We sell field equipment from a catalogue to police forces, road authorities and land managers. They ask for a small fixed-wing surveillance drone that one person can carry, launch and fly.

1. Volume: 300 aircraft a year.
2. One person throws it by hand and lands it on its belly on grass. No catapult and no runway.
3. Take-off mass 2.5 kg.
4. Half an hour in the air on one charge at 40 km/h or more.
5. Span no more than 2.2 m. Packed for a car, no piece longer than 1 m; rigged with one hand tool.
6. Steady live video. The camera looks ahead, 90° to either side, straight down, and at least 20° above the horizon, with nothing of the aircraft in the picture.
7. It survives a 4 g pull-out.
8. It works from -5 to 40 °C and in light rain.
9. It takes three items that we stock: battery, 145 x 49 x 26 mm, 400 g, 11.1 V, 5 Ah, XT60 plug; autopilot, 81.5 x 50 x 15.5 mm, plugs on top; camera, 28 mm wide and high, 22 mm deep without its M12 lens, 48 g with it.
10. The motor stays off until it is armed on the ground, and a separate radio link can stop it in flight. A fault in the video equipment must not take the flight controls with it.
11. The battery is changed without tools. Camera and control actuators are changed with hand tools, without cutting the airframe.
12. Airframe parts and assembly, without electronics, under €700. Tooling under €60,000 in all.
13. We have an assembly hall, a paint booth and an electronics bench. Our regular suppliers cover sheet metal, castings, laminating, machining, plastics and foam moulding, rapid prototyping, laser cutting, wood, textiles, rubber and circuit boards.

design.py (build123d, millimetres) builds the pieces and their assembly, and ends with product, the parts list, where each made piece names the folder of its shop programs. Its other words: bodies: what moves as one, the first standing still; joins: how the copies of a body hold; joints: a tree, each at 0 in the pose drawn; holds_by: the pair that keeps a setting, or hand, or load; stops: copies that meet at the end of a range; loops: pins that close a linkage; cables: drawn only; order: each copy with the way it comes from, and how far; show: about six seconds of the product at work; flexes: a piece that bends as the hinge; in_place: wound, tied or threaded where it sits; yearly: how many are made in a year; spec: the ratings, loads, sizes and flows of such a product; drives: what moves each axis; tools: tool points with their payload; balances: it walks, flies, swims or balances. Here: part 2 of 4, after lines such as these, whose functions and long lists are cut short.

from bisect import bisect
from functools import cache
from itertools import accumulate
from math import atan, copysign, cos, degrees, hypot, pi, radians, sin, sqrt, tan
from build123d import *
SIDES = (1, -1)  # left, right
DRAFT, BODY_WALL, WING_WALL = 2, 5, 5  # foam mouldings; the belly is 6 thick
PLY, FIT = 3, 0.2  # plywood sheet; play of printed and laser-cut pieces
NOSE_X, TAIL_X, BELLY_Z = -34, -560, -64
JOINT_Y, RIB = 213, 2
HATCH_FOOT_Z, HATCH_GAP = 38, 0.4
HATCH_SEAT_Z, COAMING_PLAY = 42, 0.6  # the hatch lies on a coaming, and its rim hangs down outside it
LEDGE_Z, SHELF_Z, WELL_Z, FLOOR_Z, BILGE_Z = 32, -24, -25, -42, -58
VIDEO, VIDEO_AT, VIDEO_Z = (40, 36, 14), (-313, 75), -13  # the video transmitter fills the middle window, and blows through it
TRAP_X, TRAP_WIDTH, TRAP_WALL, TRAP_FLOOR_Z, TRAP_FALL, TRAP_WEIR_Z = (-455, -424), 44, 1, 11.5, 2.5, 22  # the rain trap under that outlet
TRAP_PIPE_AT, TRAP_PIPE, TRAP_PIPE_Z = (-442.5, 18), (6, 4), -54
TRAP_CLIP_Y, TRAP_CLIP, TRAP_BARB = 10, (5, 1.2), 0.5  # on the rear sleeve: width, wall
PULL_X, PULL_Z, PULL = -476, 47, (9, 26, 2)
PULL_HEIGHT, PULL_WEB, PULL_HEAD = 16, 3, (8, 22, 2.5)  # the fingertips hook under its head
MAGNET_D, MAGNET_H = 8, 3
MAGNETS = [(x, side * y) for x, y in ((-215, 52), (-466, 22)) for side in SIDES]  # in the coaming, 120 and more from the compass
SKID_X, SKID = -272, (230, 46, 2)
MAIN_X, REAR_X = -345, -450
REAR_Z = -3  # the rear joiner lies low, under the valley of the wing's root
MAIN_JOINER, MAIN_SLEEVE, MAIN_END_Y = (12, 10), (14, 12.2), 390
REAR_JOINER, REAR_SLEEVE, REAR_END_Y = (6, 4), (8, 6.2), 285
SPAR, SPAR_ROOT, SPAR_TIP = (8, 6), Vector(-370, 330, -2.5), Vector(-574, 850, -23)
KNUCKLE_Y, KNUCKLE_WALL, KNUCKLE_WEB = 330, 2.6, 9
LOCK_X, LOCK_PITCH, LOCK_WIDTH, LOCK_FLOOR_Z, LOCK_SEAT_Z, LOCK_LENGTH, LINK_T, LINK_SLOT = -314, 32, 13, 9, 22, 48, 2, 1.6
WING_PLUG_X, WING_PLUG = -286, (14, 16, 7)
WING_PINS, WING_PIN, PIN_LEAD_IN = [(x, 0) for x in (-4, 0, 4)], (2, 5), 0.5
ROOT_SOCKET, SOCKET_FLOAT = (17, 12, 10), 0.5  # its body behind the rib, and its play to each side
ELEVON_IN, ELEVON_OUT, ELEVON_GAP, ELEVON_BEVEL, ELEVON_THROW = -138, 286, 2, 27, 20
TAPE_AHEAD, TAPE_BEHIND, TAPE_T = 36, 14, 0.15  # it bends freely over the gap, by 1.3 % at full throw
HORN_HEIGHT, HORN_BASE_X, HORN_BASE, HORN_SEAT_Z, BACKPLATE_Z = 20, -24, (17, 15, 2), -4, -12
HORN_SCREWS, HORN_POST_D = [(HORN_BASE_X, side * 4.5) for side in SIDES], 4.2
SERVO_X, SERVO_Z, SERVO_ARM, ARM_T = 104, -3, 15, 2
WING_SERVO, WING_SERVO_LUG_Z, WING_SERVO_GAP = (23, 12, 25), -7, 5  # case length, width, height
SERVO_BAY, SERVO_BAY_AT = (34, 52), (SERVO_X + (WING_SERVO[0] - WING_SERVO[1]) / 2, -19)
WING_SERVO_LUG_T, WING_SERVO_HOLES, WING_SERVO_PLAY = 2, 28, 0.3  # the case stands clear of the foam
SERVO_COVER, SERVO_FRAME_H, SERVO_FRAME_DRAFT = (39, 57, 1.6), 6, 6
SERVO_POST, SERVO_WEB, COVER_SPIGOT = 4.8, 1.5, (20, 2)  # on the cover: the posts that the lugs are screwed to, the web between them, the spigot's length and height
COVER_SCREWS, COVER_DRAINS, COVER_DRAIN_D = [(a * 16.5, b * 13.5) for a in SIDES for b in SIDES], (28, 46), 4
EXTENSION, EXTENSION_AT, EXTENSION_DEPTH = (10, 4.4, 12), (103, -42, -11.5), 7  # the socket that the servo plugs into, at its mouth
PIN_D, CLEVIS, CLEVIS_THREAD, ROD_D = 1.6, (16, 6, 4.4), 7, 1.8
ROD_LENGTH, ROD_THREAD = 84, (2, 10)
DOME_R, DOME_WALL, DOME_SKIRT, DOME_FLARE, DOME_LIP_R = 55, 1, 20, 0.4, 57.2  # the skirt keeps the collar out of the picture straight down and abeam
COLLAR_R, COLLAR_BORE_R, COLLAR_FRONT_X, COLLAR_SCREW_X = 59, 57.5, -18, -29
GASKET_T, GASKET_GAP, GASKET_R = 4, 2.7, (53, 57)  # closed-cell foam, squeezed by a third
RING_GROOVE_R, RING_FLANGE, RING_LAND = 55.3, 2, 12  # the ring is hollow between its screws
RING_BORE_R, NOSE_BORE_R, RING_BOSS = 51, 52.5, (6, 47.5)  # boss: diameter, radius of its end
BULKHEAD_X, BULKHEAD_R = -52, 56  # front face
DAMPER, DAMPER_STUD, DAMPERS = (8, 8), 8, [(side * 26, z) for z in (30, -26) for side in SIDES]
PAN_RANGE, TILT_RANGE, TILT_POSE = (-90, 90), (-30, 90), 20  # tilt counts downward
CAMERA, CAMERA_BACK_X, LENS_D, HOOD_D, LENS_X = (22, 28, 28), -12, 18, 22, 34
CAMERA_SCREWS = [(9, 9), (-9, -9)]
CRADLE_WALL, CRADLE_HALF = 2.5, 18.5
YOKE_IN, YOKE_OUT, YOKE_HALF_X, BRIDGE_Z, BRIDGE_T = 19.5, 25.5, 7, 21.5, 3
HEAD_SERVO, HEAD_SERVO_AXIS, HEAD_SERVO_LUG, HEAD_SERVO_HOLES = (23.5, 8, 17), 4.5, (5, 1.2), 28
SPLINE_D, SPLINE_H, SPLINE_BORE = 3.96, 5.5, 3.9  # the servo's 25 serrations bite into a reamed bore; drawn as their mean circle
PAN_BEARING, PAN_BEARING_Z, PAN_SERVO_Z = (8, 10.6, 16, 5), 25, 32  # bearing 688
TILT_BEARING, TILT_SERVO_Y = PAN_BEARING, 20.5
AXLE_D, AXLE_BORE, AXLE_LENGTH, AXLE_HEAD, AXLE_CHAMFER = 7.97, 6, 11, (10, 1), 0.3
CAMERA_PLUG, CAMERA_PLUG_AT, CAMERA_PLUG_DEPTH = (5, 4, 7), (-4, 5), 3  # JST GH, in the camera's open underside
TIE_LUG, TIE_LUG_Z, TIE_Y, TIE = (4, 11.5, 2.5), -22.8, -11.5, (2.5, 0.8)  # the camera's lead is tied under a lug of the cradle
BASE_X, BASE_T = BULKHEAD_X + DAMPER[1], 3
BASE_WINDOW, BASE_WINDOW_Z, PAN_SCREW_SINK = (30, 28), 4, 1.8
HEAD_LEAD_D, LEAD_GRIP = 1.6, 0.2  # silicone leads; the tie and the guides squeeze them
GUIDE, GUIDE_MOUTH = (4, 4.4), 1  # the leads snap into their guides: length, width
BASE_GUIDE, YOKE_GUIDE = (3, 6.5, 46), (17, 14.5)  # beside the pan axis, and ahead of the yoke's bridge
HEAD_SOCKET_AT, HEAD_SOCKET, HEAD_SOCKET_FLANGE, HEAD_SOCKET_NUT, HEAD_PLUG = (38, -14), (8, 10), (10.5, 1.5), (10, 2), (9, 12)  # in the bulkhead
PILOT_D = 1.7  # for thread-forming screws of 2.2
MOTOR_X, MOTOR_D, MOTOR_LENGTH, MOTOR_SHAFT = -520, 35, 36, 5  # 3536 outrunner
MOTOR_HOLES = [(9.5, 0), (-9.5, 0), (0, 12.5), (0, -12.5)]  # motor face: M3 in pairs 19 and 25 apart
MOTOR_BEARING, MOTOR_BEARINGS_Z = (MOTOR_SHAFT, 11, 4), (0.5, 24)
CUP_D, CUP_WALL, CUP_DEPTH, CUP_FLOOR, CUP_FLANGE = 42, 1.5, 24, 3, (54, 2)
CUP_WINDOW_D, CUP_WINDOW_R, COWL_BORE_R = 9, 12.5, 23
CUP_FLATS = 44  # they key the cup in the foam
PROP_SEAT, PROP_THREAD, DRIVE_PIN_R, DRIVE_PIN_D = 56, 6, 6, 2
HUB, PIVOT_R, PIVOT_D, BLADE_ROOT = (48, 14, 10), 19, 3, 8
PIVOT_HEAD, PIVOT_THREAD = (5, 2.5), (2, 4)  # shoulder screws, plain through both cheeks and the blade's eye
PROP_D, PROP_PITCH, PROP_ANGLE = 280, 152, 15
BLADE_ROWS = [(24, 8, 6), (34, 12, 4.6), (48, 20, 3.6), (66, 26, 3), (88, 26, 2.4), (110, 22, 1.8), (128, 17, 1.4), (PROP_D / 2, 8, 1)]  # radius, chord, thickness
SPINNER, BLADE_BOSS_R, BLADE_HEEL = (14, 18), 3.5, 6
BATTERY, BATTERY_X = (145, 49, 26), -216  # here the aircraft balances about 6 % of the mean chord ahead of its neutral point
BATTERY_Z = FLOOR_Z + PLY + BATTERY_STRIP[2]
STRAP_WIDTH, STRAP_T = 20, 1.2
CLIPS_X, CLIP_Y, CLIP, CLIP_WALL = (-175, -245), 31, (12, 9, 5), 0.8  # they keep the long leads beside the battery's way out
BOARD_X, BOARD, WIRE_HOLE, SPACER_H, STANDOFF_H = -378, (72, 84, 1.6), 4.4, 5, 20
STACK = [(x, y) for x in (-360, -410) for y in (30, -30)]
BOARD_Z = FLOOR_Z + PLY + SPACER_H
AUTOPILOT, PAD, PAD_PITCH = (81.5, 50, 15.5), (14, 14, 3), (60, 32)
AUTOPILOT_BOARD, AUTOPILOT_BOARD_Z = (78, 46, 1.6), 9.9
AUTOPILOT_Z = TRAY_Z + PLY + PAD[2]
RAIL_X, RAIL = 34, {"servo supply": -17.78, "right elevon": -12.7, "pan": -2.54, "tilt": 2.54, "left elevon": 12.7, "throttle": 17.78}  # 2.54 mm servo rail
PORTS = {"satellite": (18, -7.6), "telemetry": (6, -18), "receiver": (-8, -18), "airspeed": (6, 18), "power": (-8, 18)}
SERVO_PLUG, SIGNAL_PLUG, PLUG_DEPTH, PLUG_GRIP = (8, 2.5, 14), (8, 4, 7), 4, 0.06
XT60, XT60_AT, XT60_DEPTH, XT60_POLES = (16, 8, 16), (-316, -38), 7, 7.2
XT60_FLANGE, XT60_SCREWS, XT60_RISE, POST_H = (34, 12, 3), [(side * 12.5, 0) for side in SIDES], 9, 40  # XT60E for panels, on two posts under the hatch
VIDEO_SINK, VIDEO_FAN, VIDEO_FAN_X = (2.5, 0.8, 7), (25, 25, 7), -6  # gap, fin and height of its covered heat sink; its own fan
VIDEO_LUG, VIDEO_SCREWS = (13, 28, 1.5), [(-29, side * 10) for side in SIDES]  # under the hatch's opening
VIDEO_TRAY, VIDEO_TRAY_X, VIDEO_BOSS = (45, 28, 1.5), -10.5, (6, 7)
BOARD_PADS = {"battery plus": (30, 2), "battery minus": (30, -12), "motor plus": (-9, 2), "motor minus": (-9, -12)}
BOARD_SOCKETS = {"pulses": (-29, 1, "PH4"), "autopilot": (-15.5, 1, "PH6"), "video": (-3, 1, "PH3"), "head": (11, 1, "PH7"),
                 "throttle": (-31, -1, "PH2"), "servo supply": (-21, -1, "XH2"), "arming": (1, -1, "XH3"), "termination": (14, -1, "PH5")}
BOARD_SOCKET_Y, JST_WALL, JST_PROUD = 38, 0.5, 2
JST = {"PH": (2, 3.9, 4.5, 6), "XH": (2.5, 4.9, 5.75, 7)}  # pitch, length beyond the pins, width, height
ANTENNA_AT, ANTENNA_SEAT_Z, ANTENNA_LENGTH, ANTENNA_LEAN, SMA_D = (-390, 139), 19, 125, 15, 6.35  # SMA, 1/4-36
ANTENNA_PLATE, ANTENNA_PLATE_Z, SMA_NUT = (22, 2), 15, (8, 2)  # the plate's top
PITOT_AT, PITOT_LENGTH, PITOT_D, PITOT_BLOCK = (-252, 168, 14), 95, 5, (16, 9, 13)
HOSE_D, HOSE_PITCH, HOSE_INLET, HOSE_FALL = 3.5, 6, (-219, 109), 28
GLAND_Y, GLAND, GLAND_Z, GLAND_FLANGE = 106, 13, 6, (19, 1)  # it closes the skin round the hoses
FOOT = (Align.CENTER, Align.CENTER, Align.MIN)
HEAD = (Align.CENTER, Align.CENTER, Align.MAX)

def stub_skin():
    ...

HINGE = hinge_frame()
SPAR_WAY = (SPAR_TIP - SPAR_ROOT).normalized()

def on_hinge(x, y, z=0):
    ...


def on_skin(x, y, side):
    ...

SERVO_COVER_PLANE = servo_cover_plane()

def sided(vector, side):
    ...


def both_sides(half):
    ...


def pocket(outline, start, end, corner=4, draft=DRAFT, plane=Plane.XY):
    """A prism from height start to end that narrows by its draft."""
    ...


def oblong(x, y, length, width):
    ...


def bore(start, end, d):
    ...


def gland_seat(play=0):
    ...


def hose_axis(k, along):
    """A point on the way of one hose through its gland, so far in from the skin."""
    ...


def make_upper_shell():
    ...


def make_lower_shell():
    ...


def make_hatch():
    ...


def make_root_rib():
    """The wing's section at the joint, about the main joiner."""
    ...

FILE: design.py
def make_antenna_plate():
    with BuildPart() as plate:
        with BuildSketch():
            Circle(ANTENNA_PLATE[0] / 2)
            Circle((SMA_D + FIT) / 2, mode=Mode.SUBTRACT)
        extrude(amount=ANTENNA_PLATE[1])
    return plate.part


def make_power_board():
    with BuildPart() as board:
        with BuildSketch():
            RectangleRounded(*BOARD[:2], 3)
            with Locations(*((x - BOARD_X, y) for x, y in STACK)):
                Circle(3.2 / 2, mode=Mode.SUBTRACT)
            with Locations(*BOARD_PADS.values()):
                Circle(WIRE_HOLE / 2, mode=Mode.SUBTRACT)
        extrude(amount=BOARD[2])
    return board.part


# ---------------------------------------------------------------- the nose; the round pieces' own z points forward

def turned(outline):
    """A body of revolution about z from (radius, z) corners."""
    with BuildPart() as body:
        with BuildSketch(Plane.XZ):
            Polygon(*outline, align=None)
        revolve(axis=Axis.Z)
    return body.part


COLLAR_SCREWS = [Rot(0, 0, 45 + 90 * k) * Pos(COLLAR_R, 0, COLLAR_SCREW_X) * Rot(0, 90, 0) for k in range(4)]
DOME_LIP_X = -DOME_SKIRT - DOME_WALL


def make_dome():
    inner = DOME_R - DOME_WALL
    with BuildPart() as dome:
        with BuildSketch(Plane.XZ):
            with BuildLine():
                CenterArc((0, 0), DOME_R, 0, 90)
                Line((0, DOME_R), (0, inner))
                CenterArc((0, 0), inner, 0, 90)
                Polyline((inner, 0), (inner + DOME_FLARE, DOME_LIP_X), (DOME_LIP_R, DOME_LIP_X), (DOME_LIP_R, -DOME_SKIRT), (DOME_R + DOME_FLARE, -DOME_SKIRT), (DOME_R, 0))
            make_face()
        revolve(axis=Axis.Z)
    return dome.part


def make_collar():
    lip = DOME_R + DOME_FLARE + 0.4
    with BuildPart() as collar:
        with BuildSketch(Plane.XZ):
            Polygon((lip, COLLAR_FRONT_X), (lip, -DOME_SKIRT), (COLLAR_BORE_R, -DOME_SKIRT), (COLLAR_BORE_R, NOSE_X + 0.5), (COLLAR_BORE_R + 0.5, NOSE_X),
                    (COLLAR_R, NOSE_X), (COLLAR_R, -DOME_SKIRT), (COLLAR_BORE_R, COLLAR_FRONT_X), align=None)
        revolve(axis=Axis.Z)
        with Locations(*COLLAR_SCREWS):
            Cylinder(2.4 / 2, 6, mode=Mode.SUBTRACT)
    return collar.part


def make_nose_ring():
    seat, outer = DOME_LIP_X - GASKET_GAP, COLLAR_BORE_R - FIT
    with BuildPart() as ring:
        with BuildSketch(Plane.XZ):
            Polygon((RING_BORE_R, BULKHEAD_X), (NOSE_BORE_R - 0.05, BULKHEAD_X), (NOSE_BORE_R - 0.05, NOSE_X), (outer, NOSE_X), (outer, seat - 0.3),
                    (outer - 0.3, seat), (RING_BORE_R, seat), align=None)
        revolve(axis=Axis.Z)
        with BuildSketch(Plane.XY.offset(NOSE_X + RING_FLANGE)):
            Circle(RING_GROOVE_R)
            for turn in (45, -45):
                Rectangle(2 * COLLAR_R, RING_LAND, rotation=turn, mode=Mode.SUBTRACT)
        extrude(amount=seat - NOSE_X - 2 * RING_FLANGE, mode=Mode.SUBTRACT)
        with Locations(*(place * Pos(0, 0, RING_BOSS[1] - COLLAR_R) for place in COLLAR_SCREWS)):
            Cylinder(RING_BOSS[0] / 2, NOSE_BORE_R - RING_BOSS[1], align=FOOT)
        with Locations(*COLLAR_SCREWS):
            Cylinder(PILOT_D / 2, COLLAR_R - RING_BOSS[1] - 1.2, align=HEAD, mode=Mode.SUBTRACT)  # blind, so that no air passes the gasket by
        with Locations((0, 0, (BULKHEAD_X + NOSE_X) / 2)), PolarLocations(RING_BORE_R, 8, 22.5):
            Box(12, 26, 8, mode=Mode.SUBTRACT)  # windows that key it into the glue
    return ring.part


# ---------------------------------------------------------------- the camera head, about the dome's centre

LUG_HOLES = [HEAD_SERVO[0] / 2 - HEAD_SERVO_AXIS + way * HEAD_SERVO_HOLES / 2 for way in SIDES]


def keyhole():
    """The hole that grips a lead, and its mouth toward +y."""
    with BuildSketch() as hole:
        Circle((HEAD_LEAD_D - LEAD_GRIP) / 2)
        Rectangle(GUIDE_MOUTH, GUIDE[1], align=(Align.CENTER, Align.MIN))
    return hole.sketch


def make_camera_base():
    bore_d, _, seat_d, width = PAN_BEARING
    post_z = PAN_SERVO_Z + HEAD_SERVO_LUG[0]
    with BuildPart() as base:
        with BuildSketch(Plane.YZ.offset(BASE_X)):
            with Locations((0, (DAMPERS[0][1] + DAMPERS[-1][1]) / 2)):
                RectangleRounded(2 * DAMPERS[0][0] + 12, DAMPERS[0][1] - DAMPERS[-1][1] + 12, 6)
            with Locations((0, BASE_WINDOW_Z)):
                RectangleRounded(*BASE_WINDOW, 4, mode=Mode.SUBTRACT)
            with Locations(*DAMPERS):
                Circle(3.4 / 2, mode=Mode.SUBTRACT)
        extrude(amount=BASE_T)
        with BuildSketch(Plane.XY.offset(PAN_BEARING_Z)):
            Circle(seat_d / 2 + 3)
            Rectangle(-BASE_X - 1, seat_d + 6, align=(Align.MAX, Align.CENTER))
        extrude(amount=PAN_SERVO_Z - PAN_BEARING_Z)
        with BuildSketch(Plane.XY.offset(PAN_SERVO_Z)):
            with Locations(*((-x - copysign(0.5, x), 0) for x in LUG_HOLES)):
                Rectangle(5, HEAD_SERVO[1])
        extrude(amount=HEAD_SERVO_LUG[0])
        with BuildSketch(Plane.YZ.offset(BASE_GUIDE[0])):  # they hold the leads over all that turns
            with Locations(*((side * BASE_GUIDE[1], BASE_GUIDE[2]) for side in SIDES)):
                with Locations((0, GUIDE[1] / 2)):
                    Rectangle(GUIDE[1], BASE_GUIDE[2] + GUIDE[1] / 2 - PAN_SERVO_Z, align=(Align.CENTER, Align.MAX))
                add(keyhole(), mode=Mode.SUBTRACT)
        extrude(amount=GUIDE[0] / 2, both=True)
        add(turned([(0, PAN_BEARING_Z), (seat_d / 2 + 0.5, PAN_BEARING_Z), (seat_d / 2 + 0.02, PAN_BEARING_Z + 0.5), (seat_d / 2 + 0.02, PAN_BEARING_Z + width),
                    (seat_d / 2 - 1.4, PAN_BEARING_Z + width), (seat_d / 2 - 1.4, PAN_BEARING_Z + width + 0.6), (3, PAN_BEARING_Z + width + 0.6), (3, PAN_SERVO_Z), (0, PAN_SERVO_Z)]), mode=Mode.SUBTRACT)
        with Locations(*((-x, 0, post_z) for x in LUG_HOLES)):
            Cylinder(PILOT_D / 2, 6, align=HEAD, mode=Mode.SUBTRACT)
    return base.part


def make_camera_yoke():
    top, hub_d, seat_d = BRIDGE_Z + BRIDGE_T, PAN_BEARING[0], TILT_BEARING[2]
    hub_top = PAN_BEARING_Z + PAN_BEARING[3]
    with BuildPart() as yoke:
        with Locations((0, 0, BRIDGE_Z)):
            Box(2 * YOKE_HALF_X, 2 * YOKE_OUT, BRIDGE_T, align=FOOT)
        with BuildSketch(Plane.XY.offset(BRIDGE_Z)):  # guides for the leads of tilt servo and camera
            with Locations(*((YOKE_GUIDE[0], side * YOKE_GUIDE[1]) for side in SIDES)):
                with Locations((GUIDE[1] / 2, 0)):
                    Rectangle(YOKE_GUIDE[0], GUIDE[1], align=(Align.MAX, Align.CENTER))
                add(keyhole(), rotation=-90, mode=Mode.SUBTRACT)
        extrude(amount=BRIDGE_T)
        with BuildSketch(Plane.XZ.offset(-YOKE_OUT)):  # the servo's arm
            with Locations((0, top)):
                RectangleRounded(2 * YOKE_HALF_X, top - LUG_HOLES[1] + 4, 1, align=(Align.CENTER, Align.MAX))
            with Locations((0, sum(LUG_HOLES) / 2)):
                Rectangle(HEAD_SERVO[1] + 2 * FIT, HEAD_SERVO[0] + 2 * FIT, mode=Mode.SUBTRACT)
        extrude(amount=YOKE_OUT - YOKE_IN)
        with BuildSketch(Plane.XZ.offset(YOKE_IN)):  # the bearing's arm
            Circle(seat_d / 2 + 3)
            Rectangle(2 * YOKE_HALF_X, top, align=(Align.CENTER, Align.MIN))
            Circle(seat_d / 2 - 1.2, mode=Mode.SUBTRACT)
        extrude(amount=YOKE_OUT - YOKE_IN)
        with Locations(Pos(0, -YOKE_OUT, 0) * Rot(-90, 0, 0)):
            Cylinder(seat_d / 2 + 0.02, TILT_BEARING[3], align=FOOT, mode=Mode.SUBTRACT)
            Cone(seat_d / 2 + 0.5, seat_d / 2, 0.5, align=FOOT, mode=Mode.SUBTRACT)
        with Locations(*(Pos(0, YOKE_OUT, z) * Rot(90, 0, 0) for z in LUG_HOLES)):
            Cylinder(PILOT_D / 2, YOKE_OUT - YOKE_IN, align=FOOT, mode=Mode.SUBTRACT)
        add(turned([(0, top), (hub_d / 2 + 1, top), (hub_d / 2 + 1, PAN_BEARING_Z), (hub_d / 2 - 0.02, PAN_BEARING_Z), (hub_d / 2 - 0.02, hub_top - 0.4), (hub_d / 2 - 0.4, hub_top), (0, hub_top)]))
        with Locations((0, 0, PAN_SERVO_Z)):
            Cylinder(SPLINE_BORE / 2, SPLINE_H, align=HEAD, mode=Mode.SUBTRACT)
        with Locations((0, 0, hub_top)):
            Cone(SPLINE_BORE / 2, SPLINE_BORE / 2 + 0.3, 0.3, align=HEAD, mode=Mode.SUBTRACT)
        with Locations(Pos(0, 0, BRIDGE_Z) * Rot(180, 0, 0)):
            CounterBoreHole(2.4 / 2, 4.6 / 2, PAN_SCREW_SINK, 6)
    return yoke.part


def make_camera_cradle():
    back, half = CAMERA_BACK_X - CRADLE_WALL, CAMERA[2] / 2
    with BuildPart() as cradle:
        with BuildSketch(Plane.XZ):
            Polygon(*both_sides([(7, 5), (CAMERA_BACK_X + 4, half), (back + 1.5, half), (back, half - 1.5)]), align=None)
        extrude(amount=CRADLE_HALF, both=True)
        with Locations((CAMERA_BACK_X, 0, 0)):
            Box(30, CAMERA[1] + 2 * FIT, 40, align=(Align.MIN, Align.CENTER, Align.CENTER), mode=Mode.SUBTRACT)
        with BuildSketch(Plane.YZ.offset(CAMERA_PLUG_AT[0])):  # the lug, with a nib that keeps the tie on
            with Locations((-CRADLE_HALF, TIE_LUG_Z)):
                Rectangle(CRADLE_HALF - CAMERA[1] / 2 - FIT, -TIE_LUG_Z - half / 2, align=Align.MIN)
                Rectangle(*TIE_LUG[1:], align=Align.MIN)
            with Locations((TIE_LUG[1] - CRADLE_HALF, TIE_LUG_Z)):
                Rectangle(1.5, TIE_LUG[2] + 1.5, align=(Align.MAX, Align.MIN))
        extrude(amount=TIE_LUG[0] / 2, both=True)
        for side, d in zip(SIDES, (SPLINE_BORE, TILT_BEARING[0])):
            with Locations(Pos(0, side * CRADLE_HALF, 0) * Rot(-90 * side, 0, 0)):
                Cylinder(d / 2, CRADLE_HALF, align=HEAD, mode=Mode.SUBTRACT)
                Cone(d / 2, d / 2 + 0.3, 0.3, align=HEAD, mode=Mode.SUBTRACT)
        with Locations(*(Pos(back, y, z) * Rot(0, 90, 0) for y, z in CAMERA_SCREWS)):
            Cylinder(2.4 / 2, CRADLE_WALL, align=FOOT, mode=Mode.SUBTRACT)
    return cradle.part


def make_tilt_axle():
    """Hollow, to save weight."""
    r, hole, (head_d, head_h), c = AXLE_D / 2, AXLE_BORE / 2, AXLE_HEAD, AXLE_CHAMFER
    with BuildPart() as axle:
        with BuildSketch(Plane.XZ):
            Polygon((hole, -head_h), (head_d / 2, -head_h), (head_d / 2, 0), (r, 0), (r, AXLE_LENGTH - c), (r - c, AXLE_LENGTH), (hole, AXLE_LENGTH), align=None)
        revolve(axis=Axis.Z)
    return axle.part


# ---------------------------------------------------------------- small printed pieces

@cache
def make_left_spar_knuckle():
    """Ties the swept spar to the straight socket; its origin is the socket's mouth."""
    start, length = SPAR_ROOT - (MAIN_X, KNUCKLE_Y, 0), MAIN_END_Y - KNUCKLE_Y
    end = start + SPAR_WAY * (length + 3)
    with BuildPart() as knuckle:
        add(bore((0, 0, 0), (0, length + 2, 0), MAIN_SLEEVE[0] + 2 * KNUCKLE_WALL))
        add(bore(start, end, SPAR[0] + 2 * KNUCKLE_WALL))
        with BuildSketch(Plane.XY.offset(start.Z - KNUCKLE_WEB / 2)):
            Polygon((0, 2), (0, length - 2), (end.X + 1, length - 2), (start.X, 2), align=None)
        extrude(amount=KNUCKLE_WEB)
        add(bore((0, 0, 0), (0, length, 0), MAIN_SLEEVE[0] + FIT), mode=Mode.SUBTRACT)
        add(bore((0, length, 0), (0, length + 2, 0), 8), mode=Mode.SUBTRACT)
        add(bore(start - SPAR_WAY, end + SPAR_WAY, SPAR[0] + FIT), mode=Mode.SUBTRACT)
    return knuckle.part


def make_right_spar_knuckle():
    return mirror(make_left_spar_knuckle(), Plane.XZ)


def make_lock_block():
    """Its origin is the insert's top; its square end lies against the root rib."""
    inner, outer, height = LOCK_PITCH / 2 - RIB, (LOCK_LENGTH - LOCK_PITCH) / 2, LOCK_SEAT_Z - LOCK_FLOOR_Z
    with BuildPart() as block:
        with BuildSketch() as plan:
            with Locations((0, (inner - outer) / 2)):
                Rectangle(LOCK_WIDTH, inner + outer)
            fillet(plan.vertices().group_by(Axis.Y)[0], 3)
        extrude(amount=-height)
        Cylinder(2, 8, align=HEAD, mode=Mode.SUBTRACT)  # for a heat-set insert M3
    return block.part


def make_hatch_pull():
    length, width, foot = PULL
    with BuildPart() as pull:
        with BuildSketch():
            RectangleRounded(length, width, 3)
        extrude(amount=foot)
        with BuildSketch():
            RectangleRounded(PULL_WEB, PULL_HEAD[1] - 2, 1)
        extrude(amount=PULL_HEIGHT)
        with BuildSketch(Plane.XY.offset(PULL_HEIGHT)):
            RectangleRounded(*PULL_HEAD[:2], 3)
        extrude(amount=-PULL_HEAD[2])
        fillet(pull.edges().group_by(Axis.Z)[-1], 1.2)
    return pull.part


def make_rain_trap():
    """The scoop blows down into it. The air leaves aft over the weir; the drops go on to the floor, and down the pipe through the belly."""
    (rear, front), (pipe_x, _), top, r = TRAP_X, TRAP_PIPE_AT, HATCH_FOOT_Z - 0.5, REAR_SLEEVE[0] / 2
    floor = lambda inset: [(rear + inset, TRAP_FLOOR_Z + TRAP_FALL / 2 + inset), *((pipe_x + way * TRAP_PIPE[0] / 2, TRAP_FLOOR_Z + inset) for way in (-1, 1)), (front - inset, TRAP_FLOOR_Z + TRAP_FALL + inset)]
    with BuildPart() as trap:
        with BuildSketch(Plane.XZ):
            Polygon(*floor(0), (front, top), (rear, top), align=None)
        extrude(amount=TRAP_WIDTH / 2, both=True)
        with BuildSketch(*(Plane.XZ.offset(side * TRAP_CLIP_Y) for side in SIDES)):
            with Locations((REAR_X, REAR_Z)):
                Circle(r + TRAP_CLIP[1])
                Rectangle(3, TRAP_FLOOR_Z + TRAP_FALL - REAR_Z, align=(Align.CENTER, Align.MIN))
                Circle(r, mode=Mode.SUBTRACT)
                Polygon((r - TRAP_BARB, 0), (TRAP_BARB - r, 0), (TRAP_BARB - r, -2.4), (-r - 1, -r - 2), (r + 1, -r - 2), (r - TRAP_BARB, -2.4), align=None, mode=Mode.SUBTRACT)
        extrude(amount=TRAP_CLIP[0] / 2, both=True)
        add(bore((*TRAP_PIPE_AT, TRAP_PIPE_Z), (*TRAP_PIPE_AT, TRAP_FLOOR_Z + TRAP_WALL / 2), TRAP_PIPE[0]))
        with BuildSketch(Plane.XZ):
            Polygon(*floor(TRAP_WALL), (front - TRAP_WALL, top), (rear, top), (rear, TRAP_WEIR_Z), (rear + TRAP_WALL, TRAP_WEIR_Z), align=None)
        extrude(amount=TRAP_WIDTH / 2 - TRAP_WALL, both=True, mode=Mode.SUBTRACT)
        add(bore((*TRAP_PIPE_AT, TRAP_PIPE_Z), (*TRAP_PIPE_AT, TRAP_WEIR_Z), TRAP_PIPE[1]), mode=Mode.SUBTRACT)
    return trap.part


def make_servo_frame():
    """Lines the servo's bay, takes the cover's screws, and keeps water out of the wing."""
    with BuildPart() as frame:
        with BuildSketch():
            RectangleRounded(*SERVO_COVER[:2], 4)
        extrude(amount=SERVO_FRAME_H, taper=SERVO_FRAME_DRAFT)
        with BuildSketch():
            RectangleRounded(*SERVO_BAY, 2)
            with Locations(*COVER_SCREWS):
                Circle(2.6, mode=Mode.SUBTRACT)
                Circle(PILOT_D / 2)
        extrude(amount=SERVO_FRAME_H, mode=Mode.SUBTRACT)
    return frame.part


def make_servo_cover():
    """Carries the servo, whose lugs are screwed to its posts, at either end for either wing. Rain that comes in by the arm's slot leaves at its corners."""
    origin, ahead = (SERVO_COVER_PLANE.to_local_coords(on_hinge(SERVO_BAY_AT[0] + x, SERVO_BAY_AT[1], SERVO_Z)) for x in (0, 1))
    across = Plane(origin, x_dir=ahead - origin, z_dir=(0, -1, 0))
    lug_y = WING_SERVO_LUG_Z - WING_SERVO_LUG_T / 2 - WING_SERVO_GAP - SERVO_BAY_AT[1]
    with BuildPart() as cover:
        with BuildSketch(across):
            with GridLocations(WING_SERVO_HOLES, 0, 2, 1):
                Circle(SERVO_POST / 2)
                Rectangle(SERVO_POST, 25, align=(Align.CENTER, Align.MAX))
                Circle(PILOT_D / 2, mode=Mode.SUBTRACT)
        extrude(amount=lug_y, both=True)
        with BuildSketch(across):
            with Locations((0, -WING_SERVO[1] / 2 - FIT)):
                Rectangle(WING_SERVO_HOLES, 20, align=(Align.CENTER, Align.MAX))
        extrude(amount=SERVO_WEB / 2, both=True)
        split(bisect_by=Plane.XY)
        with BuildSketch():
            Rectangle(SERVO_BAY[0] - 2 * FIT, COVER_SPIGOT[0])
            Rectangle(WING_SERVO_HOLES, COVER_SPIGOT[0], mode=Mode.SUBTRACT)
        extrude(amount=COVER_SPIGOT[1])
        with BuildSketch():
            RectangleRounded(*SERVO_COVER[:2], 4)
            with Locations(*COVER_SCREWS):
                Circle(2.4 / 2, mode=Mode.SUBTRACT)
            with GridLocations(*COVER_DRAINS, 2, 2):
                Circle(COVER_DRAIN_D / 2, mode=Mode.SUBTRACT)
        extrude(amount=-SERVO_COVER[2])
    return cover.part


def make_hose_gland():
    """Its flange lies on the wing root; both hoses are drawn through snug bores, wet with silicone."""
    flange, thick = GLAND_FLANGE
    with BuildPart() as gland:
        add(pocket(oblong(HOSE_INLET[0], GLAND_Y, flange, flange), GLAND_Z, 45, draft=0))
        add(stub_skin().moved(Pos(0, 0, FIT / 2)), mode=Mode.SUBTRACT)
        add(gland_seat(FIT))
        add(stub_skin().moved(Pos(0, 0, thick + FIT / 2)), mode=Mode.INTERSECT)
        add(stub_skin().moved(Pos(0, 0, 1 - WING_WALL)), mode=Mode.SUBTRACT)
        add([bore(hose_axis(k, -10), hose_axis(k, 12), HOSE_D) for k in range(2)], mode=Mode.SUBTRACT)
    return gland.part


def make_transmitter_tray():
    """About the video transmitter's underside, x outward. Its bosses lie against the edge of the shelf."""
    length, width, thick = VIDEO_TRAY
    with BuildPart() as tray:
        with BuildSketch():
            with Locations((VIDEO_TRAY_X, 0)):
                RectangleRounded(length, width, 3)
            with Locations((VIDEO_TRAY_X + 4, 0)):
                RectangleRounded(length - 18, width - 16, 3, mode=Mode.SUBTRACT)
        extrude(amount=-thick)
        with Locations(*VIDEO_SCREWS):
            Cylinder(VIDEO_BOSS[0] / 2, VIDEO_BOSS[1], align=HEAD)
            Hole(PILOT_D / 2)
    return tray.part


# ---------------------------------------------------------------- machined pieces

CUP_WINDOWS = [(CUP_WINDOW_R * cos(radians(a)), CUP_WINDOW_R * sin(radians(a))) for a in range(45, 360, 90)]


def make_motor_cup():
    r, flange_r, lip = CUP_D / 2, CUP_FLANGE[0] / 2, -CUP_DEPTH + CUP_FLANGE[1]
    with BuildPart() as cup:
        with BuildSketch(Plane.XZ):
            Polygon((CUP_WINDOW_D / 2, 0), (CUP_WINDOW_D / 2, -CUP_FLOOR), (r - CUP_WALL, -CUP_FLOOR), (r - CUP_WALL, -CUP_DEPTH), (flange_r, -CUP_DEPTH),
                    (flange_r, lip), (r, lip), (r, -0.5), (r - 0.5, 0), align=None)
        revolve(axis=Axis.Z)
        Box(CUP_FLATS, CUP_FLANGE[0] + 2, CUP_DEPTH, align=HEAD, mode=Mode.INTERSECT)
        with Locations(*MOTOR_HOLES):
            Hole(3.4 / 2, CUP_FLOOR)
        with Locations(*CUP_WINDOWS):
            Hole(CUP_WINDOW_D / 2, CUP_FLOOR)
    return cup.part


def make_propeller_hub():
    length, width, height = HUB
    with BuildPart() as hub:
        with BuildSketch() as plan:
            RectangleRounded(length, width, 1)
            with GridLocations(2 * (PIVOT_R - BLADE_HEEL + 10), 0, 2, 1):
                RectangleRounded(20, BLADE_ROOT + FIT, 2, mode=Mode.SUBTRACT)
            Circle((PROP_THREAD + 0.1) / 2, mode=Mode.SUBTRACT)
            with GridLocations(2 * DRIVE_PIN_R, 0, 2, 1):
                Circle((DRIVE_PIN_D + 0.1) / 2, mode=Mode.SUBTRACT)
        extrude(amount=height)
        with BuildSketch(Plane.XZ):  # the cheeks end round about the pivots, and let the blades swing past
            with Locations((0, height / 2)):
                SlotCenterToCenter(2 * PIVOT_R, height)
        extrude(amount=width, both=True, mode=Mode.INTERSECT)
        with Locations(*(Pos(way * PIVOT_R, 0, height / 2) * Rot(90, 0, 0) for way in SIDES)):
            Cylinder((PIVOT_D + 0.1) / 2, width, mode=Mode.SUBTRACT)
    return hub.part


def make_pushrod():
    thread_d, thread = ROD_THREAD
    with BuildPart() as rod:
        Cylinder(ROD_D / 2, ROD_LENGTH)
        with Locations(*((0, 0, way * (ROD_LENGTH - thread) / 2) for way in SIDES)):
            Cylinder(thread_d / 2, thread)
    return rod.part


# ---------------------------------------------------------------- bought pieces

def make_tube(size, length):
    with BuildPart() as tube:
        with BuildSketch():
            Circle(size[0] / 2)
            if size[1]:
                Circle(size[1] / 2, mode=Mode.SUBTRACT)
        extrude(amount=length)
    return tube.part


def make_screw(d, length, head_d, head_h, drive="cross", point=0.0):
    """Pan, button or cap screw; the origin lies under its head."""
    with BuildPart() as screw:
        Cylinder(head_d / 2, head_h, align=FOOT)
        fillet(screw.edges().sort_by(Axis.Z)[-1], 0.3 if drive == "cap" else 0.7 * head_h)
        Cylinder(d / 2, length - point, align=HEAD)
        if point:
            with Locations((0, 0, -length)):
                Cone(0.2, d / 2, point, align=FOOT)
        with BuildSketch(Plane.XY.offset(head_h)):
            if drive == "cross":
                Rectangle(d, d / 4)
                Rectangle(d / 4, d)
            else:
                RegularPolygon(d * (0.42 if drive == "cap" else 0.33), 6, major_radius=False)
        extrude(amount=-0.55 * head_h, mode=Mode.SUBTRACT)
    return screw.part


def make_hexagon(flats, height, hole):
    """A nut or a standoff."""
    with BuildPart() as nut:
        with BuildSketch():
            RegularPolygon(flats / 2, 6, major_radius=False)
            Circle(hole / 2, mode=Mode.SUBTRACT)
        extrude(amount=height)
    return nut.part


def make_lock_nut(d, flats, hexagon, height):
    """With a nylon insert."""
    with BuildPart() as nut:
        add(make_hexagon(flats, hexagon, d))
        add(turned([(d / 2, hexagon), (flats / 2 - 0.1, hexagon), (0.4 * flats, height), (d / 2, height)]))
    return nut.part


def make_blade_screw():
    """Its shoulder is as long as the hub is wide: the nut seats on it, and leaves the blade free."""
    with BuildPart() as screw:
        add(make_screw(PIVOT_THREAD[0], HUB[1] + PIVOT_THREAD[1], *PIVOT_HEAD, "cap"))
        Cylinder(PIVOT_D / 2, HUB[1], align=HEAD)
    return screw.part


def make_insert():
    with BuildPart() as insert:
        Cylinder(2, 6, align=HEAD)
        Hole(1.5)
    return insert.part


def make_cable_clip():
    """Its mouth faces +y."""
    length, width, height = CLIP
    with BuildPart() as clip:
        with BuildSketch(Plane.YZ):
            Rectangle(width, height, align=(Align.CENTER, Align.MIN))
            with Locations((0, CLIP_WALL)):
                Rectangle(width - 2 * CLIP_WALL, height - 2 * CLIP_WALL, align=(Align.CENTER, Align.MIN), mode=Mode.SUBTRACT)
                Rectangle(width, 1.6, align=(Align.MIN, Align.MIN), mode=Mode.SUBTRACT)
        extrude(amount=length / 2, both=True)
    return clip.part


def make_cable_tie():
    """Round the cradle's lug and the lead under it; its origin is the middle of the lug's underside."""
    (width, thick), half, lead = TIE, TIE_LUG[0] / 2, HEAD_LEAD_D - LEAD_GRIP
    with BuildPart() as tie:
        with BuildSketch(Plane.XZ):
            loop = Polygon((half, TIE_LUG[2]), (-half, TIE_LUG[2]), (-half, 0), (-lead / 2, -lead), (lead / 2, -lead), (half, 0), align=None)
            offset(amount=thick)
            add(loop, mode=Mode.SUBTRACT)
        extrude(amount=width / 2, both=True)
        with Locations((-half - thick / 2, 0, TIE_LUG[2] / 2)):
            Box(3.6, 4.4, 3.6, align=(Align.MAX, Align.CENTER, Align.CENTER))
    return tie.part


def make_inner_ring(bearing):
    return make_tube((bearing[1], bearing[0]), bearing[3])


def make_outer_ring(bearing):
    return make_tube((bearing[2], bearing[1] + 0.1), bearing[3])

@cache
def make_left_hinge_tape():
    sections = []
    for k in range(7):
        y = ELEVON_IN + (ELEVON_OUT - ELEVON_IN) * k / 6
        local = [(x, y, HINGE.to_local_coords(on_skin(x, y, 1)).Z) for x in (TAPE_AHEAD, (TAPE_AHEAD - TAPE_BEHIND) / 2, -TAPE_BEHIND)]
        under, over = ([on_hinge(x, y, z + lift) for x, y, z in local] for lift in (0, TAPE_T))
        sections.append(Wire([Edge.make_spline(under), Edge.make_line(under[-1], over[-1]), Edge.make_spline(over[::-1]), Edge.make_line(over[0], under[0])]))
    with BuildPart() as tape:
        add(Solid.make_loft(sections))
    return tape.part


def make_right_hinge_tape():
    return mirror(make_left_hinge_tape(), Plane.XZ)


def make_servo_case(size, axis, lug_z, lug_t, holes):
    """Its top lies at z = 0, the output's axis on z."""
    length, width, height = size
    middle = length / 2 - axis
    with BuildPart() as case:
        with BuildSketch(Plane.XY.offset(-1.5)):
            with Locations((middle, 0)):
                RectangleRounded(length, width, 1)
        extrude(amount=1.5 - height)
        with BuildSketch():  # the gear train's cover
            Circle(width / 2 - 0.3)
            with Locations((width / 2, 0)):
                SlotOverall(width, width / 2)
        extrude(amount=-1.5)
        with BuildSketch(Plane.XY.offset(lug_z)):
            with Locations((middle, 0)):
                RectangleRounded(holes + 4, width, 1)
                with GridLocations(holes, 0, 2, 1):
                    Circle(2.3 / 2, mode=Mode.SUBTRACT)
        extrude(amount=-lug_t)
        Cylinder(2.05, 5, align=HEAD, mode=Mode.SUBTRACT)
    return case.part


def make_wing_servo():
    return make_servo_case(WING_SERVO, WING_SERVO[1] / 2, WING_SERVO_LUG_Z + WING_SERVO_LUG_T / 2, WING_SERVO_LUG_T, WING_SERVO_HOLES)


def make_wing_servo_arm():
    with BuildPart() as arm:
        add(turned([(0, -5), (2, -5), (2, 0.3), (3.4, 0.3), (3.4, WING_SERVO_GAP + ARM_T / 2), (2, WING_SERVO_GAP + ARM_T / 2), (1.6, WING_SERVO_GAP + 2.2), (0, WING_SERVO_GAP + 2.2)]))
        with BuildSketch(Plane.XY.offset(WING_SERVO_GAP - ARM_T / 2)):
            Polygon((0, 3.2), (0, -3.2), (SERVO_ARM, -2.2), (SERVO_ARM, 2.2), align=None)
            with Locations((SERVO_ARM, 0)):
                Circle(2.2)
            with Locations((SERVO_ARM, 0), (SERVO_ARM - 4, 0)):
                Circle((PIN_D + 0.1) / 2, mode=Mode.SUBTRACT)
        extrude(amount=ARM_T)
    return arm.part


def make_head_servo():
    return make_servo_case(HEAD_SERVO, HEAD_SERVO_AXIS, -HEAD_SERVO_LUG[0], HEAD_SERVO_LUG[1], HEAD_SERVO_HOLES)


def make_head_servo_output():
    with BuildPart() as output:
        with Locations((0, 0, -5)):
            Cylinder(2, 6, align=FOOT)
        Cylinder(SPLINE_D / 2, SPLINE_H, align=FOOT)
        Cylinder(1, SPLINE_H, align=FOOT, mode=Mode.SUBTRACT)
    return output.part


def make_horn():
    """In the hinge frame: its eye stands over the hinge line."""
    length, width, thick = HORN_BASE
    with BuildPart() as horn:
        with BuildSketch(Plane.XZ):
            Polygon((HORN_BASE_X - length / 2 + 1, HORN_SEAT_Z + 1), (HORN_BASE_X + length / 2, HORN_SEAT_Z + 1), (HORN_BASE_X + length / 2, 1), (2, HORN_HEIGHT - 1.5), (-1.6, HORN_HEIGHT + 1.9), align=None)
            with Locations((0, HORN_HEIGHT)):
                Circle(2.6)
                Circle((PIN_D + 0.1) / 2, mode=Mode.SUBTRACT)
        extrude(amount=ARM_T / 2, both=True)
        with BuildSketch(Plane.XY.offset(HORN_SEAT_Z)):
            with Locations((HORN_BASE_X, 0)):
                RectangleRounded(length, width, 2)
            with Locations(*HORN_SCREWS):
                Circle(2.2 / 2, mode=Mode.SUBTRACT)
        extrude(amount=thick)
    return horn.part


def make_backplate():
    """Its posts pass through the elevon, so that the screws clamp no foam."""
    with BuildPart() as plate:
        with BuildSketch():
            RectangleRounded(*HORN_BASE[:2], 2)
        extrude(amount=-HORN_BASE[2])
        with Locations(*((0, y) for _, y in HORN_SCREWS)):
            Cylinder(HORN_POST_D / 2, HORN_SEAT_Z - BACKPLATE_Z, align=FOOT)
            Cylinder(1, HORN_SEAT_Z - BACKPLATE_Z, align=FOOT, mode=Mode.SUBTRACT)
    return plate.part


def make_clevis():
    """Its pin's axis is y; the rod comes in along z."""
    length, width, height = CLEVIS
    with BuildPart() as clevis:
        with BuildSketch(Plane.XZ):
            with Locations((0, 3)):
                SlotCenterToCenter(6, height, rotation=90)
            Circle(PIN_D / 2, mode=Mode.SUBTRACT)  # tapped in the far cheek
        extrude(amount=width / 2, both=True)
        with Locations(Rot(-90, 0, 0)):
            Cylinder((PIN_D + 0.1) / 2, width, align=FOOT, mode=Mode.SUBTRACT)
        Box(10, ARM_T + FIT, 12, mode=Mode.SUBTRACT)
        with Locations((0, 0, length)):
            Cylinder(height / 2 - 0.2, length - 6.5, align=HEAD)
            Cylinder(ROD_THREAD[0] / 2, CLEVIS_THREAD, align=HEAD, mode=Mode.SUBTRACT)
    return clevis.part


def make_root_socket():
    """It floats behind the root rib, so that the pins find it and carry none of the wing's load."""
    with BuildPart() as socket:
        Box(WING_PLUG[0], WING_PLUG[2], RIB, align=HEAD)
        with Locations((0, 0, -RIB)):
            Box(ROOT_SOCKET[0], ROOT_SOCKET[2], ROOT_SOCKET[1], align=HEAD)
        with Locations(*WING_PINS):
            CounterSinkHole(WING_PIN[0] / 2, WING_PIN[0] / 2 + PIN_LEAD_IN, WING_PIN[1] + 1, 90)
    return socket.part


def make_wing_plug():
    with BuildPart() as plug:
        Box(WING_PLUG[0], WING_PLUG[2], WING_PLUG[1], align=FOOT)
        with Locations(*WING_PINS):
            Cylinder(WING_PIN[0] / 2, WING_PIN[1], align=HEAD)
        chamfer(plug.edges().group_by(Axis.Z)[0], PIN_LEAD_IN)
    return plug.part


def make_extension_socket():
    """Its mouth lies at z = 0."""
    with BuildPart() as socket:
        Box(*EXTENSION, align=HEAD)
        Box(SERVO_PLUG[0] - PLUG_GRIP, SERVO_PLUG[1], EXTENSION_DEPTH, align=HEAD, mode=Mode.SUBTRACT)
    return socket.part


def make_head_socket():
    """Its flange lies on z = 0."""
    (d, length), (flange_d, flange_t) = HEAD_SOCKET, HEAD_SOCKET_FLANGE
    mouth = (d - 2 - PLUG_GRIP) / 2
    return turned([(0, -length), (d / 2, -length), (d / 2, 0), (flange_d / 2, 0), (flange_d / 2, flange_t), (mouth, flange_t), (mouth, flange_t - PLUG_DEPTH - 0.5), (0, flange_t - PLUG_DEPTH - 0.5)])


def make_head_plug():
    (d, length), nose = HEAD_PLUG, HEAD_SOCKET[0] / 2 - 1
    return turned([(0, -PLUG_DEPTH), (nose - 0.3, -PLUG_DEPTH), (nose, 0.3 - PLUG_DEPTH), (nose, 0), (d / 2, 0), (d / 2, length - 2), (d / 2 - 1, length), (0, length)])


def make_camera():
    depth, width, height = CAMERA
    with BuildPart() as camera:
        with BuildSketch(Plane.YZ.offset(CAMERA_BACK_X)):
            RectangleRounded(width, height, 3)
        extrude(amount=depth)
        with Locations(Pos(CAMERA_BACK_X + depth, 0, 0) * Rot(0, 90, 0)):
            Cylinder(6, 6, align=HEAD, mode=Mode.SUBTRACT)  # lens mount M12 x 0.5
        with Locations(*(Pos(CAMERA_BACK_X, y, z) * Rot(0, 90, 0) for y, z in CAMERA_SCREWS)):
            Cylinder(1, 5, align=FOOT, mode=Mode.SUBTRACT)
        with Locations((*CAMERA_PLUG_AT, -height / 2)):
            Box(CAMERA_PLUG[0] - PLUG_GRIP, CAMERA_PLUG[1], CAMERA_PLUG_DEPTH, align=FOOT, mode=Mode.SUBTRACT)
    return camera.part


def make_lens():
    length = LENS_X - CAMERA_BACK_X - CAMERA[0]
    return turned([(0, -5), (6, -5), (6, 0), (LENS_D / 2, 0), (LENS_D / 2, length - 10), (HOOD_D / 2, length - 8), (HOOD_D / 2, length),
                   (HOOD_D / 2 - 1.5, length), (7, length - 3), (4, length - 2), (0, length - 1.6)])


def make_damper():
    d, height = DAMPER
    return turned([(0, -DAMPER_STUD), (1.5, -DAMPER_STUD), (1.5, 0), (d / 2, 0), (d / 2, 1.5), (d / 2 - 0.8, height / 2), (d / 2, height - 1.5), (d / 2, height), (1.5, height), (1.5, height - 4), (0, height - 4)])


def make_motor_stator():
    """Foot, bearing tube and twelve wound teeth."""
    with BuildPart() as stator:
        with BuildSketch():
            Circle(MOTOR_D / 2)
            with Locations(*MOTOR_HOLES):
                Circle(1.5, mode=Mode.SUBTRACT)
            with Locations(*CUP_WINDOWS):
                Circle(3.5, mode=Mode.SUBTRACT)
        extrude(amount=6)
        Cylinder(7, 28, align=FOOT)
        with Locations((0, 0, 19)), PolarLocations(10, 12, 15):
            Box(6.4, 3.4, 23)  # coils
        with Locations((0, 0, 19)), PolarLocations(13.5, 12, 15):
            Box(0.8, 5.4, 20)  # pole shoes
        Cylinder(MOTOR_BEARING[1] / 2 - 1, 28, align=FOOT, mode=Mode.SUBTRACT)
        with Locations((0, 0, MOTOR_BEARINGS_Z[0] + MOTOR_BEARING[2])):
            Cylinder(MOTOR_BEARING[1] / 2, 6, align=HEAD, mode=Mode.SUBTRACT)
        with Locations((0, 0, MOTOR_BEARINGS_Z[1])):
            Cylinder(MOTOR_BEARING[1] / 2, MOTOR_BEARING[2], align=FOOT, mode=Mode.SUBTRACT)
    return stator.part


def make_motor_rotor():
    """Shaft, bell with fourteen magnets, and the propeller's driver."""
    r, shaft, stud = MOTOR_D / 2, MOTOR_SHAFT / 2, PROP_THREAD / 2
    collar_z, hub_z = MOTOR_BEARINGS_Z[0], MOTOR_BEARINGS_Z[1] + MOTOR_BEARING[2]
    with BuildPart() as rotor:
        add(turned([(0, -2), (3.4, -2), (3.4, collar_z), (shaft, collar_z), (shaft, hub_z), (3.4, hub_z), (3.4, 32), (r - 1.2, 32), (r - 1.2, 7), (r, 7), (r, MOTOR_LENGTH - 2), (r - 2, MOTOR_LENGTH),
                    (8, MOTOR_LENGTH), (8, MOTOR_LENGTH + 3), (5, MOTOR_LENGTH + 6), (5, PROP_SEAT - 6), (8, PROP_SEAT - 3), (8, PROP_SEAT), (stud, PROP_SEAT), (stud, PROP_SEAT + 20), (0, PROP_SEAT + 20)]))
        with Locations((0, 0, 19)), PolarLocations(r - 2, 14):
            Box(2, 5, 20)
        with Locations((0, 0, MOTOR_LENGTH)), PolarLocations(11.7, 6):
            Cylinder(3, 4, align=HEAD, mode=Mode.SUBTRACT)
        with Locations((DRIVE_PIN_R, 0, PROP_SEAT)):
            Cylinder(DRIVE_PIN_D / 2, 4, align=FOOT)
    return rotor.part


def make_blade():
    """About its pivot: x outward, z aft. One heel stops it open, the other folded."""
    sections = []
    for radius, chord, thick in BLADE_ROWS:
        pitch = degrees(atan(PROP_PITCH / (2 * pi * radius))) * min(1, (radius - BLADE_ROWS[0][0]) / 20)
        sections.append(Pos(radius - PIVOT_R, 0, 0) * Rot(-pitch, 0, 0) * Wire.make_ellipse(chord / 2 - 0.1, thick / 2, Plane.YZ))
    reach = BLADE_HEEL - 0.03
    with BuildPart() as blade:
        add(Solid.make_loft(sections))
        with BuildSketch(Plane.XZ):
            Circle(BLADE_BOSS_R)
            Rectangle(BLADE_ROWS[0][0] - PIVOT_R + 0.5, 2 * BLADE_BOSS_R, align=(Align.MIN, Align.CENTER))
        extrude(amount=BLADE_ROOT / 2, both=True)
        with BuildSketch(Plane.XZ):
            Rectangle(reach, BLADE_BOSS_R - 0.3, align=(Align.MAX, Align.MAX))
            with Locations((2, 0)):
                Rectangle(2.8, reach, align=(Align.MIN, Align.MIN))
        extrude(amount=2, both=True)
        with Locations(Rot(90, 0, 0)):
            Cylinder((PIVOT_D + 0.1) / 2, BLADE_ROOT, mode=Mode.SUBTRACT)
    return blade.part


def make_spinner_nut():
    d, length = SPINNER
    with BuildPart() as nut:
        add(turned([(PROP_THREAD / 2, 0), (d / 2, 0), (d / 2, 7), (d / 2 - 1.5, 13), (2.5, length - 1), (0, length), (0, 12), (PROP_THREAD / 2, 12)]))
        with Locations(*((0, way * 8, 7) for way in SIDES)):
            Box(14, 4, 10, mode=Mode.SUBTRACT)  # spanner flats, 12 across
    return nut.part


def make_case(size, corner=2):
    """A closed unit that stands on z = 0: battery, speed controller, radio, pad."""
    with BuildPart() as case:
        with BuildSketch():
            RectangleRounded(*size[:2], corner)
        extrude(amount=size[2])
    return case.part


def make_finned_case(size):
    """A unit with a heat sink along x on its back."""
    with BuildPart() as case:
        add(make_case(size))
        with Locations((0, 0, size[2])), GridLocations(0, 3.5, 1, int(size[1] / 3.5) - 1):
            Box(size[0], 2, 2, align=HEAD, mode=Mode.SUBTRACT)
    return case.part


def make_video_transmitter():
    """Its fan draws air from the bay, and drives it along covered fins and out at the end toward +x."""
    (length, width, height), (gap, fin, deep), (fan, _, fan_h) = VIDEO, VIDEO_SINK, VIDEO_FAN
    with BuildPart() as unit:
        add(make_case(VIDEO, 1))
        with BuildSketch():
            with Locations((-length / 2, 0)):
                Rectangle(*VIDEO_LUG[:2], align=(Align.MAX, Align.CENTER))
            with Locations(*VIDEO_SCREWS):
                Circle(2.4 / 2, mode=Mode.SUBTRACT)
        extrude(amount=VIDEO_LUG[2])
        with Locations((1, 0, height - 1)), GridLocations(0, gap + fin, 1, int((width - 2) / (gap + fin))):
            Box(length, gap, deep, align=HEAD, mode=Mode.SUBTRACT)
        add(Pos(VIDEO_FAN_X, 0, height) * make_case(VIDEO_FAN))
        with Locations((VIDEO_FAN_X, 0, height - 1)):
            Box(fan - 1, width - 2, 2, align=HEAD, mode=Mode.SUBTRACT)
            Cylinder(fan / 2 - 1, fan_h + 1, align=FOOT, mode=Mode.SUBTRACT)
        with Locations((VIDEO_FAN_X, 0, height - 3)):
            Cylinder(5, fan_h + 2.5, align=FOOT)
        with Locations((VIDEO_FAN_X, 0, height + fan_h / 2)), PolarLocations(7.5, 7):
            Box(6, 5.5, 0.6, rotation=(35, 0, 0))
    return unit.part


def make_autopilot():
    with BuildPart() as autopilot:
        add(make_case(AUTOPILOT, 5))
        chamfer(autopilot.edges().group_by(Axis.Z)[-1], 1)
        with BuildSketch(Plane.XY.offset(AUTOPILOT[2])):
            with Locations(*((RAIL_X, y) for y in RAIL.values())):
                Rectangle(SERVO_PLUG[0] - PLUG_GRIP, SERVO_PLUG[1])
            with Locations(*PORTS.values()):
                Rectangle(SIGNAL_PLUG[0] - PLUG_GRIP, SIGNAL_PLUG[1])
        extrude(amount=-PLUG_DEPTH, mode=Mode.SUBTRACT)
        add(Pos(0, 0, AUTOPILOT_BOARD_Z) * make_case(AUTOPILOT_BOARD, 4), mode=Mode.SUBTRACT)
        add(Pos(0, 0, 1.5) * make_case((AUTOPILOT_BOARD[0] - 3, AUTOPILOT_BOARD[1] - 3, AUTOPILOT_BOARD_Z), 3), mode=Mode.SUBTRACT)
    return autopilot.part


def make_autopilot_board():
    """Its processor and its damped inertial unit hang below; the plugs seat on its back."""
    with BuildPart() as board:
        add(make_case(AUTOPILOT_BOARD, 4))
        Box(18, 18, 6, align=HEAD)
        with Locations((-24, 0)):
            Box(14, 14, 1.4, align=HEAD)
    return board.part


def make_plug(size):
    with BuildPart() as plug:
        Box(*size, align=FOOT)
        chamfer(plug.edges().filter_by(Axis.Z).group_by(Axis.Y)[0], 0.5)  # its key
    return plug.part


def jst_size(kind):
    """Length, width and height of a socket such as PH4."""
    pitch, ends, width, height = JST[kind[:2]]
    return pitch * (int(kind[2:]) - 1) + ends, width, height


def make_board_socket(kind):
    length, width, height = jst_size(kind)
    with BuildPart() as socket:
        Box(length, width, height, align=FOOT)
        with Locations((0, 0, height)):
            Box(length - 2 * JST_WALL - PLUG_GRIP, width - 2 * JST_WALL, PLUG_DEPTH, align=HEAD, mode=Mode.SUBTRACT)
    return socket.part


def make_board_plug(kind):
    length, width, _ = jst_size(kind)
    return make_plug((length - 2 * JST_WALL, width - 2 * JST_WALL, PLUG_DEPTH + JST_PROUD))


def make_xt60(male):
    """The halves meet at z = 0; the male one has a flange."""
    length, width, height = XT60
    with BuildPart() as plug:
        with BuildSketch() as face:
            Rectangle(length, width)
            chamfer(face.vertices().group_by(Axis.X)[0], 2)
        extrude(amount=-height if male else height)
        if male:
            with BuildSketch(Plane.XY.offset(-XT60_RISE)):
                RectangleRounded(*XT60_FLANGE[:2], 4)
                with Locations(*XT60_SCREWS):
                    Circle(3.4 / 2, mode=Mode.SUBTRACT)
            extrude(amount=XT60_FLANGE[2])
        with BuildSketch() as face:
            Rectangle(length - 2.4 - PLUG_GRIP * male, width - 2)
            chamfer(face.vertices().group_by(Axis.X)[0], 1.5)
        extrude(amount=-XT60_DEPTH, mode=Mode.SUBTRACT if male else Mode.ADD)
    return plug.part


def make_strap():
    inside = (BATTERY[1], BATTERY_Z + BATTERY[2] - FLOOR_Z)
    with BuildPart() as strap:
        with BuildSketch(Plane.YZ):
            RectangleRounded(inside[0] + 2 * STRAP_T, inside[1] + 2 * STRAP_T, STRAP_T)
            Rectangle(*inside, mode=Mode.SUBTRACT)
        extrude(amount=STRAP_WIDTH / 2, both=True)
    return strap.part


def make_radio(size, d, length, leans=(0,)):
    """With an upright stub antenna, or whiskers that lean fore and aft."""
    with BuildPart() as radio:
        add(make_case(size))
        with Locations(*(Pos(size[0] / 4 * sin(radians(lean)), 0, size[2] - 1) * Rot(0, lean, 0) for lean in leans)):
            Cylinder(d / 2, length + 1, align=FOOT)
    return radio.part


def make_arming_switch():
    return turned([(0, -16), (4, -16), (4, 0), (6, 0), (6, 4), (4, 4), (4, 6.5), (3, 7), (0, 7)])


def make_antenna_socket():
    with BuildPart() as socket:
        with BuildSketch(Plane.XY.offset(2)):
            RegularPolygon(SMA_NUT[0] / 2, 6, major_radius=False)
        extrude(amount=ANTENNA_PLATE_Z - ANTENNA_SEAT_Z - 2)
        with Locations((0, 0, -10)):
            Cylinder(SMA_D / 2, 19, align=FOOT)
    return socket.part


def make_antenna():
    """A whip on a knuckle, over its SMA nut."""
    with BuildPart() as antenna:
        Cylinder(4.5, 9, align=FOOT)
        with Locations((0, 0, 10.5)):
            Sphere(4.3)
        add(Pos(0, 0, 10.5) * Rot(0, -ANTENNA_LEAN, 0) * turned([(0, 0), (3.9, 0), (3.9, 30), (3, ANTENNA_LENGTH - 9), (2, ANTENNA_LENGTH - 7), (0, ANTENNA_LENGTH - 7)]))
        Cylinder(SMA_D / 2, 4.5, align=FOOT, mode=Mode.SUBTRACT)
    return antenna.part


def make_pitot_tube():
    with BuildPart() as pitot:
        Box(*PITOT_BLOCK, align=FOOT)
        chamfer(pitot.edges().group_by(Axis.Z)[-1], 1)
        add(Pos(0, 0, 4) * Rot(0, 90, 0) * turned([(0, 0), (PITOT_D / 2, 0), (PITOT_D / 2, PITOT_LENGTH - 4), (1, PITOT_LENGTH), (0.6, PITOT_LENGTH), (0.6, PITOT_LENGTH - 20), (0, PITOT_LENGTH - 20)]))
    return pitot.part


# ---------------------------------------------------------------- where things stand

AIR = Pos(0, 0, SKID[2] - BELLY_Z) * Rot(0, 0, -90)  # on its skid, the nose toward -y
NOSE = AIR * Plane.YZ.location
MOTOR = AIR * Pos(MOTOR_X, 0, 0) * Plane((0, 0, 0), x_dir=(0, -1, 0), z_dir=(-1, 0, 0)).location
ROTOR = MOTOR * Rot(0, 0, PROP_ANGLE)
BLADES = [ROTOR * Rot(0, 0, turn) * Pos(PIVOT_R, 0, PROP_SEAT + HUB[2] / 2) for turn in (0, 180)]
CRADLE = AIR * Rot(0, TILT_POSE, 0)
CAMERA_PORT = CRADLE * Pos(*CAMERA_PLUG_AT, CAMERA_PLUG_DEPTH - CAMERA[2] / 2) * Rot(180, 0, 0)
PAN_SERVO = AIR * Pos(0, 0, PAN_SERVO_Z) * Rot(0, 180, 0)
TILT_SERVO = AIR * Plane((0, TILT_SERVO_Y, 0), x_dir=(0, 0, 1), z_dir=(0, -1, 0)).location
IDLER = AIR * Pos(0, -YOKE_OUT, 0) * Rot(-90, 0, 0)
AUTOPILOT_TOP = AUTOPILOT_Z + AUTOPILOT[2]
BOARD_TOP = BOARD_Z + BOARD[2]
ROD_RISE = SERVO_Z + SERVO_ARM - HORN_HEIGHT
POSTS = [(XT60_AT[0] + x, XT60_AT[1] + y) for x, y in XT60_SCREWS]
TRANSMITTER = AIR * Pos(*VIDEO_AT, VIDEO_Z) * Rot(0, 0, 90)
HEAD_PORT = NOSE * Pos(*HEAD_SOCKET_AT, BULKHEAD_X)


def on_side(plane, side):
    return AIR * Plane(sided(plane.origin, side), x_dir=sided(plane.x_dir, side), z_dir=sided(plane.z_dir, side)).location


def hinge(side):
    return on_side(HINGE, side)


def wing_servo(side):
    return hinge(side) * Pos(SERVO_X, -side * WING_SERVO_GAP, SERVO_Z) * Rot(-90 * side, 0, 0)


def lug_screws(side):
    middle = SERVO_BAY_AT[0] - SERVO_X
    return [wing_servo(side) * Pos(middle + way * WING_SERVO_HOLES / 2, 0, WING_SERVO_LUG_Z + WING_SERVO_LUG_T / 2) for way in SIDES]


def extension(side):
    return hinge(side) * Pos(sided(Vector(EXTENSION_AT), side)) * Rot(-90 * side, 0, 0)


def servo_cover(side):
    return on_side(SERVO_COVER_PLANE, side)


def board_socket(kind):
    x, side = next((x, side) for x, side, its in BOARD_SOCKETS.values() if its == kind)
    return AIR * Pos(BOARD_X + x, side * BOARD_SOCKET_Y, BOARD_TOP) * Rot(0, 0, 90 - 90 * side)


def board_plug(kind):
    return board_socket(kind) * Pos(0, 0, jst_size(kind)[2] - PLUG_DEPTH)


def rod(side):
    """From the horn's eye, z toward the servo's arm."""
    return hinge(side) * Pos(0, 0, HORN_HEIGHT) * Rot(0, 90 - degrees(atan(ROD_RISE / SERVO_X)), 0)


def clevises(side):
    return [rod(side), rod(side) * Pos(0, 0, hypot(SERVO_X, ROD_RISE)) * Rot(0, 180, 0)]


def spanwise(x, y, side=1, height=0):
    """z along the wing, outward on that side."""
    return AIR * Pos(x, side * y, height) * Rot(-90 * side, 0, 0)


def toward(start, end, side):
    return AIR * Plane(sided(start, side), z_dir=sided(end - start, side)).location


LOCK_PLACES = [AIR * Pos(LOCK_X, side * (JOINT_Y + way * LOCK_PITCH / 2), LOCK_SEAT_Z) * Rot(0, 0, 90 + 90 * side * way) for way in (-1, 1) for side in SIDES]

if __name__ == "__main__":
    rib, lock_block, insert, magnet = make_root_rib(), make_lock_block(), make_insert(), make_tube((MAGNET_D, 0), MAGNET_H)
    clevis, clevis_screw, pushrod = make_clevis(), make_screw(PIN_D, 8, 3, 1.6, "cap"), make_pushrod()
    tapping_screw, long_tapping_screw = (make_screw(2.2, length, 4.2, 1.8, point=1.8) for length in (6.5, 9.5))
    button_screw = make_screw(3, 8, 5.7, 1.65, "button")
    head_servo, head_servo_output = make_head_servo(), make_head_servo_output()
    assembly = Compound(children=[
        AIR * make_lower_shell(),  # Lower shell-1
        AIR * make_upper_shell(),  # Upper shell-1
        AIR * make_hatch(),  # Hatch-1
        AIR * Pos(PULL_X, 0, PULL_Z) * make_hatch_pull(),  # Hatch pull-1
        AIR * make_rain_trap(),  # Rain trap-1
        *[AIR * Pos(*at, z) * magnet for z in (HATCH_SEAT_Z - MAGNET_H, HATCH_SEAT_Z) for at in MAGNETS],  # Magnet
